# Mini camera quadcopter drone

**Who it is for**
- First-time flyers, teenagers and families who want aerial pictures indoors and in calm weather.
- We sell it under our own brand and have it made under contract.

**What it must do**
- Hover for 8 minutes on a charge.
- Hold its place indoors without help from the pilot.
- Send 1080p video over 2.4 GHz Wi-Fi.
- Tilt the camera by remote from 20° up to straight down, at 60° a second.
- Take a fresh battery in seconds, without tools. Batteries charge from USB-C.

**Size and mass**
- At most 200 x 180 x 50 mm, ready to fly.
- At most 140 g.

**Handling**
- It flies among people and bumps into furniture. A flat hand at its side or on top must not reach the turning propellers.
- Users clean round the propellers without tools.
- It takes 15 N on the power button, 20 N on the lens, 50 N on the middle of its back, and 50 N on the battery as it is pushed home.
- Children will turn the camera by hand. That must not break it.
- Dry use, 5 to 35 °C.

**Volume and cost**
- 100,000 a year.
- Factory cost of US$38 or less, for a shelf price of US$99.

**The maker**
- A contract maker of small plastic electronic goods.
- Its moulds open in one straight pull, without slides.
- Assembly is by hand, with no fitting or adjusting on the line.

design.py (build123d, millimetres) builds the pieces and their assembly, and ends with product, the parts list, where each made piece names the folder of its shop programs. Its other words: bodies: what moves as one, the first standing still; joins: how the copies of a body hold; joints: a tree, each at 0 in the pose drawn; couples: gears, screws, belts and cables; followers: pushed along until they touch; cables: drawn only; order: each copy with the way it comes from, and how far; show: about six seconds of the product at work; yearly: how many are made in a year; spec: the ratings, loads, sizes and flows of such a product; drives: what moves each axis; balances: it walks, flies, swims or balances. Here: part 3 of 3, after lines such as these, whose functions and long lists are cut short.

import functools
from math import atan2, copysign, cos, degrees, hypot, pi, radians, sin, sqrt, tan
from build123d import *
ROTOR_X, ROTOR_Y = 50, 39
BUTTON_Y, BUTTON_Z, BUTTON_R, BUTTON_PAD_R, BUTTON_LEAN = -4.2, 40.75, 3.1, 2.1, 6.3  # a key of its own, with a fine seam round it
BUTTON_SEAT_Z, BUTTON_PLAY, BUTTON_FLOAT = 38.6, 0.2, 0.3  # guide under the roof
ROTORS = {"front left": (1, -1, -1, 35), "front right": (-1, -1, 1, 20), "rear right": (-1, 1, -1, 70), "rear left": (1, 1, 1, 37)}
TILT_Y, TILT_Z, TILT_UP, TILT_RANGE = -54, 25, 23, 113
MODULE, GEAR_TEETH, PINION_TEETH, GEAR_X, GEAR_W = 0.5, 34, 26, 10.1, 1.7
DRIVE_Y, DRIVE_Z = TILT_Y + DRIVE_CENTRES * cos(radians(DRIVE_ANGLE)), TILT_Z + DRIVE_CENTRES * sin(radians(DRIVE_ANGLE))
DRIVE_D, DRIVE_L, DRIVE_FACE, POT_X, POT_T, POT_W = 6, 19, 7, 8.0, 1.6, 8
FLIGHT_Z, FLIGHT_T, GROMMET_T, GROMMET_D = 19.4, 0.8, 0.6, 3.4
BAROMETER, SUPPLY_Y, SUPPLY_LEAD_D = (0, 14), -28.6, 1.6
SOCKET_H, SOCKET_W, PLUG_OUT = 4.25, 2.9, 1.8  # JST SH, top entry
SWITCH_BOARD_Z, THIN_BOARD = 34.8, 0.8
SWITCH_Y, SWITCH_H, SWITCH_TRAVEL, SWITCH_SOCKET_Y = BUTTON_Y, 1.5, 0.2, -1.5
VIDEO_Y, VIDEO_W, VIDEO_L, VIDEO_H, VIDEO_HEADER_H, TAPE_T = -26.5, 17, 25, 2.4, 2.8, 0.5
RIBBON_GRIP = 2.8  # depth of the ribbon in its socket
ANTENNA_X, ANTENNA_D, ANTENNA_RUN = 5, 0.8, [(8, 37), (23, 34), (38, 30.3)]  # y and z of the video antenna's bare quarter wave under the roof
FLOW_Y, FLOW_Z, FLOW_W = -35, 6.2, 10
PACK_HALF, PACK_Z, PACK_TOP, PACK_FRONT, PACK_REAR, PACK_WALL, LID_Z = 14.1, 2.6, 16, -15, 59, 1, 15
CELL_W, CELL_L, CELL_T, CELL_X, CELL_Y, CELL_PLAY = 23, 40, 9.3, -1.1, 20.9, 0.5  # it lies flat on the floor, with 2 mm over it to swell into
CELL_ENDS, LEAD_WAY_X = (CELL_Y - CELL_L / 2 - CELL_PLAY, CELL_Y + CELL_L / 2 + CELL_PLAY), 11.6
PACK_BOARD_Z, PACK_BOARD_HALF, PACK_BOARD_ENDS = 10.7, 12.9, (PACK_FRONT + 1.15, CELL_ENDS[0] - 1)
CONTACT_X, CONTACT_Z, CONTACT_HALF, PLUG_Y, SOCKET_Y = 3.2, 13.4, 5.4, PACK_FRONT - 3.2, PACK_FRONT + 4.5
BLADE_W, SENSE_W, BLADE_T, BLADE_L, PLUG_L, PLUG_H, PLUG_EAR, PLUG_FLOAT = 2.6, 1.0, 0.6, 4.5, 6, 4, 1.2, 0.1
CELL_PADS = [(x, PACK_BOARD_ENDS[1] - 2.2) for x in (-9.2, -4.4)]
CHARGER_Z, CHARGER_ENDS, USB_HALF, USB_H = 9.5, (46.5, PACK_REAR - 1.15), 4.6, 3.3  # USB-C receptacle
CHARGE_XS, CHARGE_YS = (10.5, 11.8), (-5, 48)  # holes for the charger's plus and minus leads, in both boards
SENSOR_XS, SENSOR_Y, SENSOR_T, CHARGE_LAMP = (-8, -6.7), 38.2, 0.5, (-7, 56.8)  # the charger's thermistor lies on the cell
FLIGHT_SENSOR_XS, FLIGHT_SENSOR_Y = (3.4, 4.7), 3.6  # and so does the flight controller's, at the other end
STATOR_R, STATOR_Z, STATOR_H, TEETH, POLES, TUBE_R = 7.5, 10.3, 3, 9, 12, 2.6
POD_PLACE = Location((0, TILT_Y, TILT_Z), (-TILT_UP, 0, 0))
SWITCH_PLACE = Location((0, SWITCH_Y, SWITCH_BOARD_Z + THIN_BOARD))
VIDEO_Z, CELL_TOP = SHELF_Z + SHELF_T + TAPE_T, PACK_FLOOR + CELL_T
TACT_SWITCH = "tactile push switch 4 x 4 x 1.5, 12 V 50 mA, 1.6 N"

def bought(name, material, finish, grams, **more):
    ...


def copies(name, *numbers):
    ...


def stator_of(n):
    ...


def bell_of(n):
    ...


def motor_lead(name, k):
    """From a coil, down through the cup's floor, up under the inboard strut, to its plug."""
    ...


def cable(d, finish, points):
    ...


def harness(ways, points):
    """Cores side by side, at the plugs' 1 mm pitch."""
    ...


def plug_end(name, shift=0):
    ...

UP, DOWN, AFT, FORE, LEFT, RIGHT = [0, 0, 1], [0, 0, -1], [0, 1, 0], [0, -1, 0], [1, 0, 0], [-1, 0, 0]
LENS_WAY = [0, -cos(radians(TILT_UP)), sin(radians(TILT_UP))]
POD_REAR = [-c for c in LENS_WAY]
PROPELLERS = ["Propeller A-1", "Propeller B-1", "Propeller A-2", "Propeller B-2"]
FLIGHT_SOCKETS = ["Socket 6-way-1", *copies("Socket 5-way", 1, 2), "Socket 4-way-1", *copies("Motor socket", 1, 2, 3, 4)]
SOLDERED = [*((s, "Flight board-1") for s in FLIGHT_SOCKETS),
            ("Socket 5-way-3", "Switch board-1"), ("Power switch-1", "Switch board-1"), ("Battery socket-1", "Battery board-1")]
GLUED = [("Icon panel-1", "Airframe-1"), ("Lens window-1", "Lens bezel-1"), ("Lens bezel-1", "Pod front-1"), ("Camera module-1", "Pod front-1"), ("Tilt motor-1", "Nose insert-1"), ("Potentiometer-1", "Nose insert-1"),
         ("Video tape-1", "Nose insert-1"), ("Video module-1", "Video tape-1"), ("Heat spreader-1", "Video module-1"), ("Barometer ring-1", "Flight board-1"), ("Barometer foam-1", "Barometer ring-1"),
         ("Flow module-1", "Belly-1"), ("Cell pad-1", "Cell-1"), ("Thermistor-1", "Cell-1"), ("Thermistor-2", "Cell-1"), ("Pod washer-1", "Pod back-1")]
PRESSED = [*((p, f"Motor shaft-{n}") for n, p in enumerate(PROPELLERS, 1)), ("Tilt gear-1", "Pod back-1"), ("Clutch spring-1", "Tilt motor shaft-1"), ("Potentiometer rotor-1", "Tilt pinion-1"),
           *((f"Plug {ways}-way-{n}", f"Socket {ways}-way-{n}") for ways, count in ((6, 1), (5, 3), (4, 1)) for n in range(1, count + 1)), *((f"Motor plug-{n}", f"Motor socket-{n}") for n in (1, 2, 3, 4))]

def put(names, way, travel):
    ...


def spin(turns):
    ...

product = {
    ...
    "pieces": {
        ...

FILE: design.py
        "Power switch": bought(TACT_SWITCH, "PA6", "steel", 0.04),
        "Switch plunger": bought(TACT_SWITCH, "brass C260", "brass", 0.01),
        "Socket 6-way": bought("connector JST SH header BM06B-SRSS, 1 A", "PA6", "white plastic", 0.11),
        "Socket 5-way": bought("connector JST SH header BM05B-SRSS, 1 A", "PA6", "white plastic", 0.1),
        "Socket 4-way": bought("connector JST SH header BM04B-SRSS, 1 A", "PA6", "white plastic", 0.09),
        "Plug 6-way": bought("connector JST SH plug SHR-06V, 1 A", "PA6", "white plastic", 0.06),
        "Plug 5-way": bought("connector JST SH plug SHR-05V, 1 A", "PA6", "white plastic", 0.05),
        "Plug 4-way": bought("connector JST SH plug SHR-04V, 1 A", "PA6", "white plastic", 0.04),
        "Motor socket": bought("connector Hirose DF65 header, 3-way, 1.7 mm pitch, 4 A", "PA6", "black plastic", 0.07),
        "Motor plug": bought("connector Hirose DF65 plug, 3-way, 1.7 mm pitch, 4 A", "PA6", "white plastic", 0.05),
        "Thermistor": bought("film thermistor NTC 100k, B 4100, with leads", "PET", "#b8742a plastic", 0.02),
        "Battery plug": bought("battery blade connector, 2 poles, 20 A, and a signal contact, male, with 20 AWG silicone leads and a signal lead", "PA6", "black plastic", 0.8),
        "Battery socket": bought("battery blade connector, 2 poles, 20 A, and a signal contact, female", "PA6", "black plastic", 0.5),
        "Cell": bought("lithium polymer pouch cell 932340, 3.7 V 850 mAh 25C", "aluminium 1050-H14", "aluminium", 17),
    },
    "bodies": {
        "frame": ["Airframe-1"],
        **{f"{name} rotor": [*bell_of(n), PROPELLERS[n - 1]] for n, name in enumerate(ROTORS, 1)},
        "pod": ["Pod front-1", "Pod back-1", "Lens bezel-1", "Lens window-1", "Camera module-1", "Tilt gear-1", "Pod washer-1", *copies("Short screw", 1, 2)],
        "pinion": ["Tilt pinion-1", "Clutch spring-1", "Tilt motor shaft-1", "Potentiometer rotor-1"],
        "button": ["Power button-1"],
        "plunger": ["Switch plunger-1"],
    },
    "joins": [
        *([*pair, how] for pairs, how in ((SOLDERED, "solder"), (GLUED, "glue"), (PRESSED, "press")) for pair in pairs),
        ["Cage-1", "Airframe-1", "snap"], ["Cage-2", "Airframe-1", "snap"],
        ["Battery lid-1", "Battery tub-1", "weld"], ["Battery tub-1", "Belly-1", "snap"],  # the pack slides out when its latch is pressed
    ],
    "joints": [
        *({"name": f"{name} rotor", "type": "hinge", "on": "frame", "moves": f"{name} rotor", "at": [x * ROTOR_X, y * ROTOR_Y, STATOR_Z], "axis": [0, 0, hand]} for name, (x, y, hand, _) in ROTORS.items()),
        # The controller keeps the tilt's range; the stops stand STOP_SPARE beyond each end
        {"name": "camera tilt", "type": "hinge", "on": "frame", "moves": "pod", "at": [0, TILT_Y, TILT_Z], "axis": LEFT, "range": [0, TILT_RANGE]},
        {"name": "tilt pinion", "type": "hinge", "on": "frame", "moves": "pinion", "at": [0, DRIVE_Y, DRIVE_Z], "axis": LEFT},
        {"name": "power button", "type": "slide", "on": "frame", "moves": "button", "at": [0, BUTTON_Y, BUTTON_SEAT_Z], "axis": DOWN, "range": [-BUTTON_FLOAT, SWITCH_TRAVEL]},
        {"name": "power switch", "type": "slide", "on": "frame", "moves": "plunger", "at": list(SWITCH_PLACE.position), "axis": DOWN, "range": [0, SWITCH_TRAVEL]},
    ],
    "couples": [{"follows": "tilt pinion", "drive": "camera tilt", "ratio": -GEAR_TEETH / PINION_TEETH, "between": ["Tilt pinion-1", "Tilt gear-1"]}],
    "followers": [{"joint": "power switch", "between": ["Switch plunger-1", "Power button-1"], "toward": -1}],
    "drives": [
        *({"joint": f"{name} rotor", "by": [f"Stator core-{n}", f"Bell ring-{n}"], "rated": 0.0025, "peak": 0.0043, "speed": 21500 * 6} for n, name in enumerate(ROTORS, 1)),
        # The gear motor turns the pinion; its figures are given at the pod, behind the spur stage
        {"joint": "camera tilt", "by": ["Tilt motor-1", "Tilt motor shaft-1"], "rated": 0.006, "peak": 0.015, "speed": 60},
    ],
    "balances": True,  # it flies

    # Rails
    #   VBAT   3.7 V, 5 A in hover and 16 A peak: cell (21 A), tabs, the pack's protection switches (5 to 6 milliohm; they open at 0.15 V, which is 25 to 29 A), blade connector, two soft leads, main switch
    #   VSW    3.7 V, 16.5 A peak: VBAT behind the main switch; rotor bridges and their controllers, video module
    #   +3V0   3.0 V, 0.1 A of 0.3: regulator on VBAT, which runs while VSW is on; flight controller, sensors, radio, lamps
    #   VTILT  3.0 V, 0.3 A at stall: a 0.5 A regulator of its own, fed and enabled likewise; tilt bridge
    #   VBUS   5 V, 0.6 A: the USB-C receptacle at the pack's tail, to its 0.75 A switching charger; two leads from there to the battery board, two to the thermistor on the cell
    # Loads and inputs
    #   rotor motors 1 to 4   three P/N half bridges and a controller each, 4 A peak; three 26 AWG leads under the inboard strut, to a motor plug; no brake or encoder (back-EMF)
    #   tilt motor            full bridge on VTILT, 0.12 A; two leads to the 6-way tilt plug, whose third way is empty
    #   potentiometer         controller's ADC; three leads to the tilt plug
    #   cell's temperature    controller's ADC; second thermistor on the cell, by the battery board and the blade connector's middle contact.
    #                         The firmware lands the drone 5 K below the cell maker's limit, and doesn't start the motors without a reading
    #   camera                ribbon to the video module; video module on VSW and a serial line, by the 4-way video plug; its antenna on a coaxial lead
    #   flow camera           +3V0 and I2C, by the 5-way flow plug, whose last way is empty; inertial sensor and barometer are on the flight board
    #   button and lamps      +3V0, I2C and the key line, by the switch harness. On a press, as on the handset's stop, the firmware shuts all bridges;
    #                         held for two seconds, the button opens the main switch without the firmware
    "cables": [
        *(motor_lead(name, k) for name in ROTORS for k in range(3)),  # dots of glue keep them in the struts' channels
        # Soldered to the flight board on the bench; the plug is bent over into its seat once the bay frame is in.
        *(cable(d, finish, [([x, PLUG_Y - PLUG_L / 2, CONTACT_Z], FORE), ([x, SUPPLY_Y + 4.6, CONTACT_Z - 0.2], FORE), ([0.8 * x, SUPPLY_Y, CONTACT_Z + 4.5], UP), ([0.8 * x, SUPPLY_Y, FLIGHT_Z], UP)])
          for x, d, finish in ((CONTACT_X, SUPPLY_LEAD_D, "red rubber"), (0, 0.5, "white rubber"), (-CONTACT_X, SUPPLY_LEAD_D, "black rubber"))),
        # The ribbon is plugged in on the bench, before pod and nose insert go in together. Its bow inside the pod takes up the tilt.
        *(cable(0.2, "#b8742a plastic", [("pod", list((POD_PLACE * Pos(x, 1, 0)).position), POD_REAR), ([x, TILT_Y + 6.5, 27.5], [0, 0.4, 0.9]), ([x, -43.7, 30.3], AFT), ([x, VIDEO_Y - VIDEO_L / 2 + RIBBON_GRIP, VIDEO_Z + 1.4], AFT)])
          for x in (0.5 * k - 1.75 for k in range(8))),  # one flat ribbon of 0.5 mm pitch, drawn as eight cores
        # The switch and video harnesses hang down past the flight board's front edge, and are plugged in from below once it is fitted.
        *harness(5, [([0, SWITCH_SOCKET_Y, SWITCH_BOARD_Z - SOCKET_H - PLUG_OUT], DOWN), ([-0.5, -5.5, 24.6], FORE), ([-6.2, -17, 24.4], FORE), ([-7.5, -30.7, 24], FORE), ([-8.3, -33.1, 21.6], DOWN),
                     ([-8.3, -33.1, 13], DOWN), ([-8.3, -30.9, 10.8], AFT), (plug_end("switch"), UP)]),
        *harness(4, [([-1, VIDEO_Y + 7, VIDEO_Z - VIDEO_HEADER_H], DOWN), ([-1, -22, 24], FORE), ([-1, -30.7, 24], FORE), ([-1, -33.1, 21.6], DOWN), ([-2.5, -33.1, 11.6], DOWN), ([-4, -30.7, 9], [-0.4, 1, 0]),
                     ([-8, -25.8, 9], [-0.3, 1, 0]), (plug_end("video"), UP)]),
        # The flow camera's loop lets it be plugged in with the belly held beside the airframe.
        *harness(4, [([2.8, -39.4, FLOW_Z + THIN_BOARD], UP), ([2.8, -39.4, 14], UP), ([3, -37.3, 16.1], AFT), ([3.2, -35.2, 14], DOWN), ([3.6, -35.2, 11.6], DOWN), ([5, -32.5, 8.9], [0.4, 1, -0.2]),
                     ([7.8, -25.8, 7], AFT), (plug_end("flow", -0.5), UP)]),
        *(cable(0.45, finish, [([DRIVE_FACE - DRIVE_L, DRIVE_Y + k, DRIVE_Z], RIGHT), ([-13.4, DRIVE_Y + k, DRIVE_Z - 1.6], DOWN), ([-10.5, -37 + k, 19], [1, 0.2, 0]), ([2, -36 + k, 18.7], LEFT),
                               ([6.3 + k, -33.1, 14], DOWN), ([6.3 + k, -30.9, 10.8], AFT), (plug_end("tilt", k - 2), UP)])
          for k, finish in ((-0.5, "red rubber"), (0.5, "blue rubber"))),
        *(cable(0.45, finish, [([POT_X + POT_T / 2, DRIVE_Y - k + 1, DRIVE_Z - POT_W / 2], DOWN), ([8.8 + k, -36 - 0.6 * k, 13], [0, 0.7, -0.7]), ([8.8 + k, -30.9, 10.8], AFT), (plug_end("tilt", k + 0.5), UP)])
          for k, finish in enumerate(("black rubber", "yellow rubber", "red rubber"))),
        *(cable(0.6, finish, [([x, CHARGE_YS[1], CHARGER_Z], DOWN), ([LEAD_WAY_X + 0.7, CELL_ENDS[1] + 1.5, z], FORE), ([LEAD_WAY_X + 0.7, CELL_ENDS[0] - 1.5, z], FORE), ([x, CHARGE_YS[0], PACK_BOARD_Z], UP)])
          for x, z, finish in zip(CHARGE_XS, (5.8, 6.6), ("red rubber", "black rubber"))),
        *(cable(0.3, "white rubber", [([x, SENSOR_Y + 2, CELL_TOP + SENSOR_T / 2], AFT), ([x, CHARGE_YS[1] - 3, CELL_TOP + 0.5], AFT), ([x, CHARGE_YS[1], CHARGER_Z + THIN_BOARD], DOWN)]) for x in SENSOR_XS),
        *(cable(0.3, "white rubber", [([x, FLIGHT_SENSOR_Y - 2, CELL_TOP + SENSOR_T / 2], FORE), ([x, CELL_PADS[0][1], PACK_BOARD_Z + THIN_BOARD], DOWN)]) for x in FLIGHT_SENSOR_XS),
        *(cable(0.2, "nickel", [([x, CELL_Y - CELL_L / 2, 11.9], FORE), ([x, y + 1.9, 11.9], FORE), ([x, y, PACK_BOARD_Z + THIN_BOARD + 0.1], [0, -1, -0.1])]) for x, y in CELL_PADS),  # the cell's flat tabs, 3 x 0.2
        # The video antenna's lead runs out from under the heat spreader. Two dots of glue hold its bare end on the roof before the flight board goes in
        cable(ANTENNA_D, "grey rubber", [*(([ANTENNA_X, y, VIDEO_Z + THIN_BOARD / 2], AFT) for y in (VIDEO_Y + VIDEO_L / 2, SWITCH_SOCKET_Y)), *(([ANTENNA_X, y, z], [0, 1, -0.2]) for y, z in ANTENNA_RUN)]),
    ],
    "order": [
        {"put": ["Airframe-1"]}, put("Power button-1", DOWN, 45),
        {"group": "switch board", "steps": [{"put": ["Switch board-1"]}, put(["Power switch-1", "Switch plunger-1"], UP, 5), put("Socket 5-way-3", DOWN, 5), put("Plug 5-way-3", DOWN, 6)]},
        put("@switch board", DOWN, 45), put(copies("Short screw", 5, 6), DOWN, 45),
        *(put(stator_of(n) + bell_of(n), UP, 25) for n in (1, 2, 3, 4)), put(copies("Motor screw", *range(1, 17)), DOWN, 10),
        {"group": "bezel", "steps": [{"put": ["Lens bezel-1"]}, put("Lens window-1", POD_REAR, 5)]},
        {"group": "pod", "steps": [{"put": ["Pod front-1"]}, put("@bezel", LENS_WAY, 5), put("Camera module-1", POD_REAR, 15), put("Pod back-1", POD_REAR, 10), put(copies("Short screw", 1, 2), POD_REAR, 16),
                                   put("Tilt gear-1", LEFT, 8), put("Pod washer-1", RIGHT, 8)]},
        {"group": "tilt drive", "steps": [{"put": ["Tilt pinion-1"]}, put(["Potentiometer-1", "Potentiometer rotor-1"], RIGHT, 5), put(["Tilt motor-1", "Tilt motor shaft-1"], RIGHT, 8), put("Clutch spring-1", LEFT, 4)]},
        {"group": "camera unit", "steps": [{"put": ["Nose insert-1"]}, put("@tilt drive", DOWN, 15), put("Video tape-1", UP, 12), put("Video module-1", UP, 12), put("Heat spreader-1", UP, 10), put("@pod", FORE, 10)]},
        put("@camera unit", DOWN, 42), put(copies("Short screw", 3, 4), DOWN, 35),
        {"group": "flight board", "steps": [
            {"put": ["Flight board-1"]}, put(FLIGHT_SOCKETS, DOWN, 5),
            put(copies("Grommet", 1, 2, 3, 4), UP, 5), put("Barometer ring-1", UP, 5), put("Barometer foam-1", UP, 5)]},
        put("@flight board", DOWN, 30), put(copies("Shoulder screw", 1, 2, 3, 4), DOWN, 28), put(copies("Motor plug", 1, 2, 3, 4), DOWN, 20),
        put("Bay frame-1", DOWN, 20), put("Battery plug-1", DOWN, 20), put(["Plug 6-way-1", *copies("Plug 5-way", 1, 2), "Plug 4-way-1"], DOWN, 20),
        {"group": "belly", "steps": [{"put": ["Belly-1"]}, put("Flow module-1", UP, 16)]},
        put("@belly", DOWN, 28), put(copies("Short screw", *range(7, 13)), DOWN, 20),
        put("Icon panel-1", UP, 5), put(PROPELLERS, UP, 10), put(["Cage-1", "Cage-2"], UP, 20),
        {"group": "battery board", "steps": [{"put": ["Battery board-1"]}, put("Battery socket-1", UP, 5)]},
        {"group": "battery pack", "steps": [{"put": ["Battery tub-1"]}, put("@battery board", UP, 8), put("Charger board-1", UP, 8), put("Cell-1", UP, 14), put(["Cell pad-1", *copies("Thermistor", 1, 2)], UP, 5), put("Battery lid-1", UP, 12)]},
        put("@battery pack", AFT, 100),
    ],
    "show": [
        {"move": {"power button": SWITCH_TRAVEL}, "seconds": 0.3},
        {"move": {"power button": 0, **spin(1), "camera tilt": TILT_UP}, "seconds": 1},
        {"move": {**spin(7), "camera tilt": TILT_RANGE}, "seconds": 2.4, "steady": True},
        {"move": {**spin(13), "camera tilt": 0}, "seconds": 2.4, "steady": True},
    ],
    # Loads: full thrust of a rotor, a hard press on the button and on the lens, a hand on the back, and the push that seats the pack.
    "spec": {"grams": 105, "volts": 3.7, "watts": 18.5, "run_hours": 0.14, "loads": [
        {"on": "Motor base-1", "newtons": 0.65, "way": UP}, {"on": "Power button-1", "newtons": 15, "way": DOWN}, {"on": "Pod front-1", "newtons": 20, "way": POD_REAR},
        {"on": "Airframe-1", "newtons": 50, "way": DOWN, "at": [0, 10, 38.7]}, {"on": "Battery tub-1", "newtons": 50, "way": FORE, "at": [8, PACK_REAR, 12]}]},
}
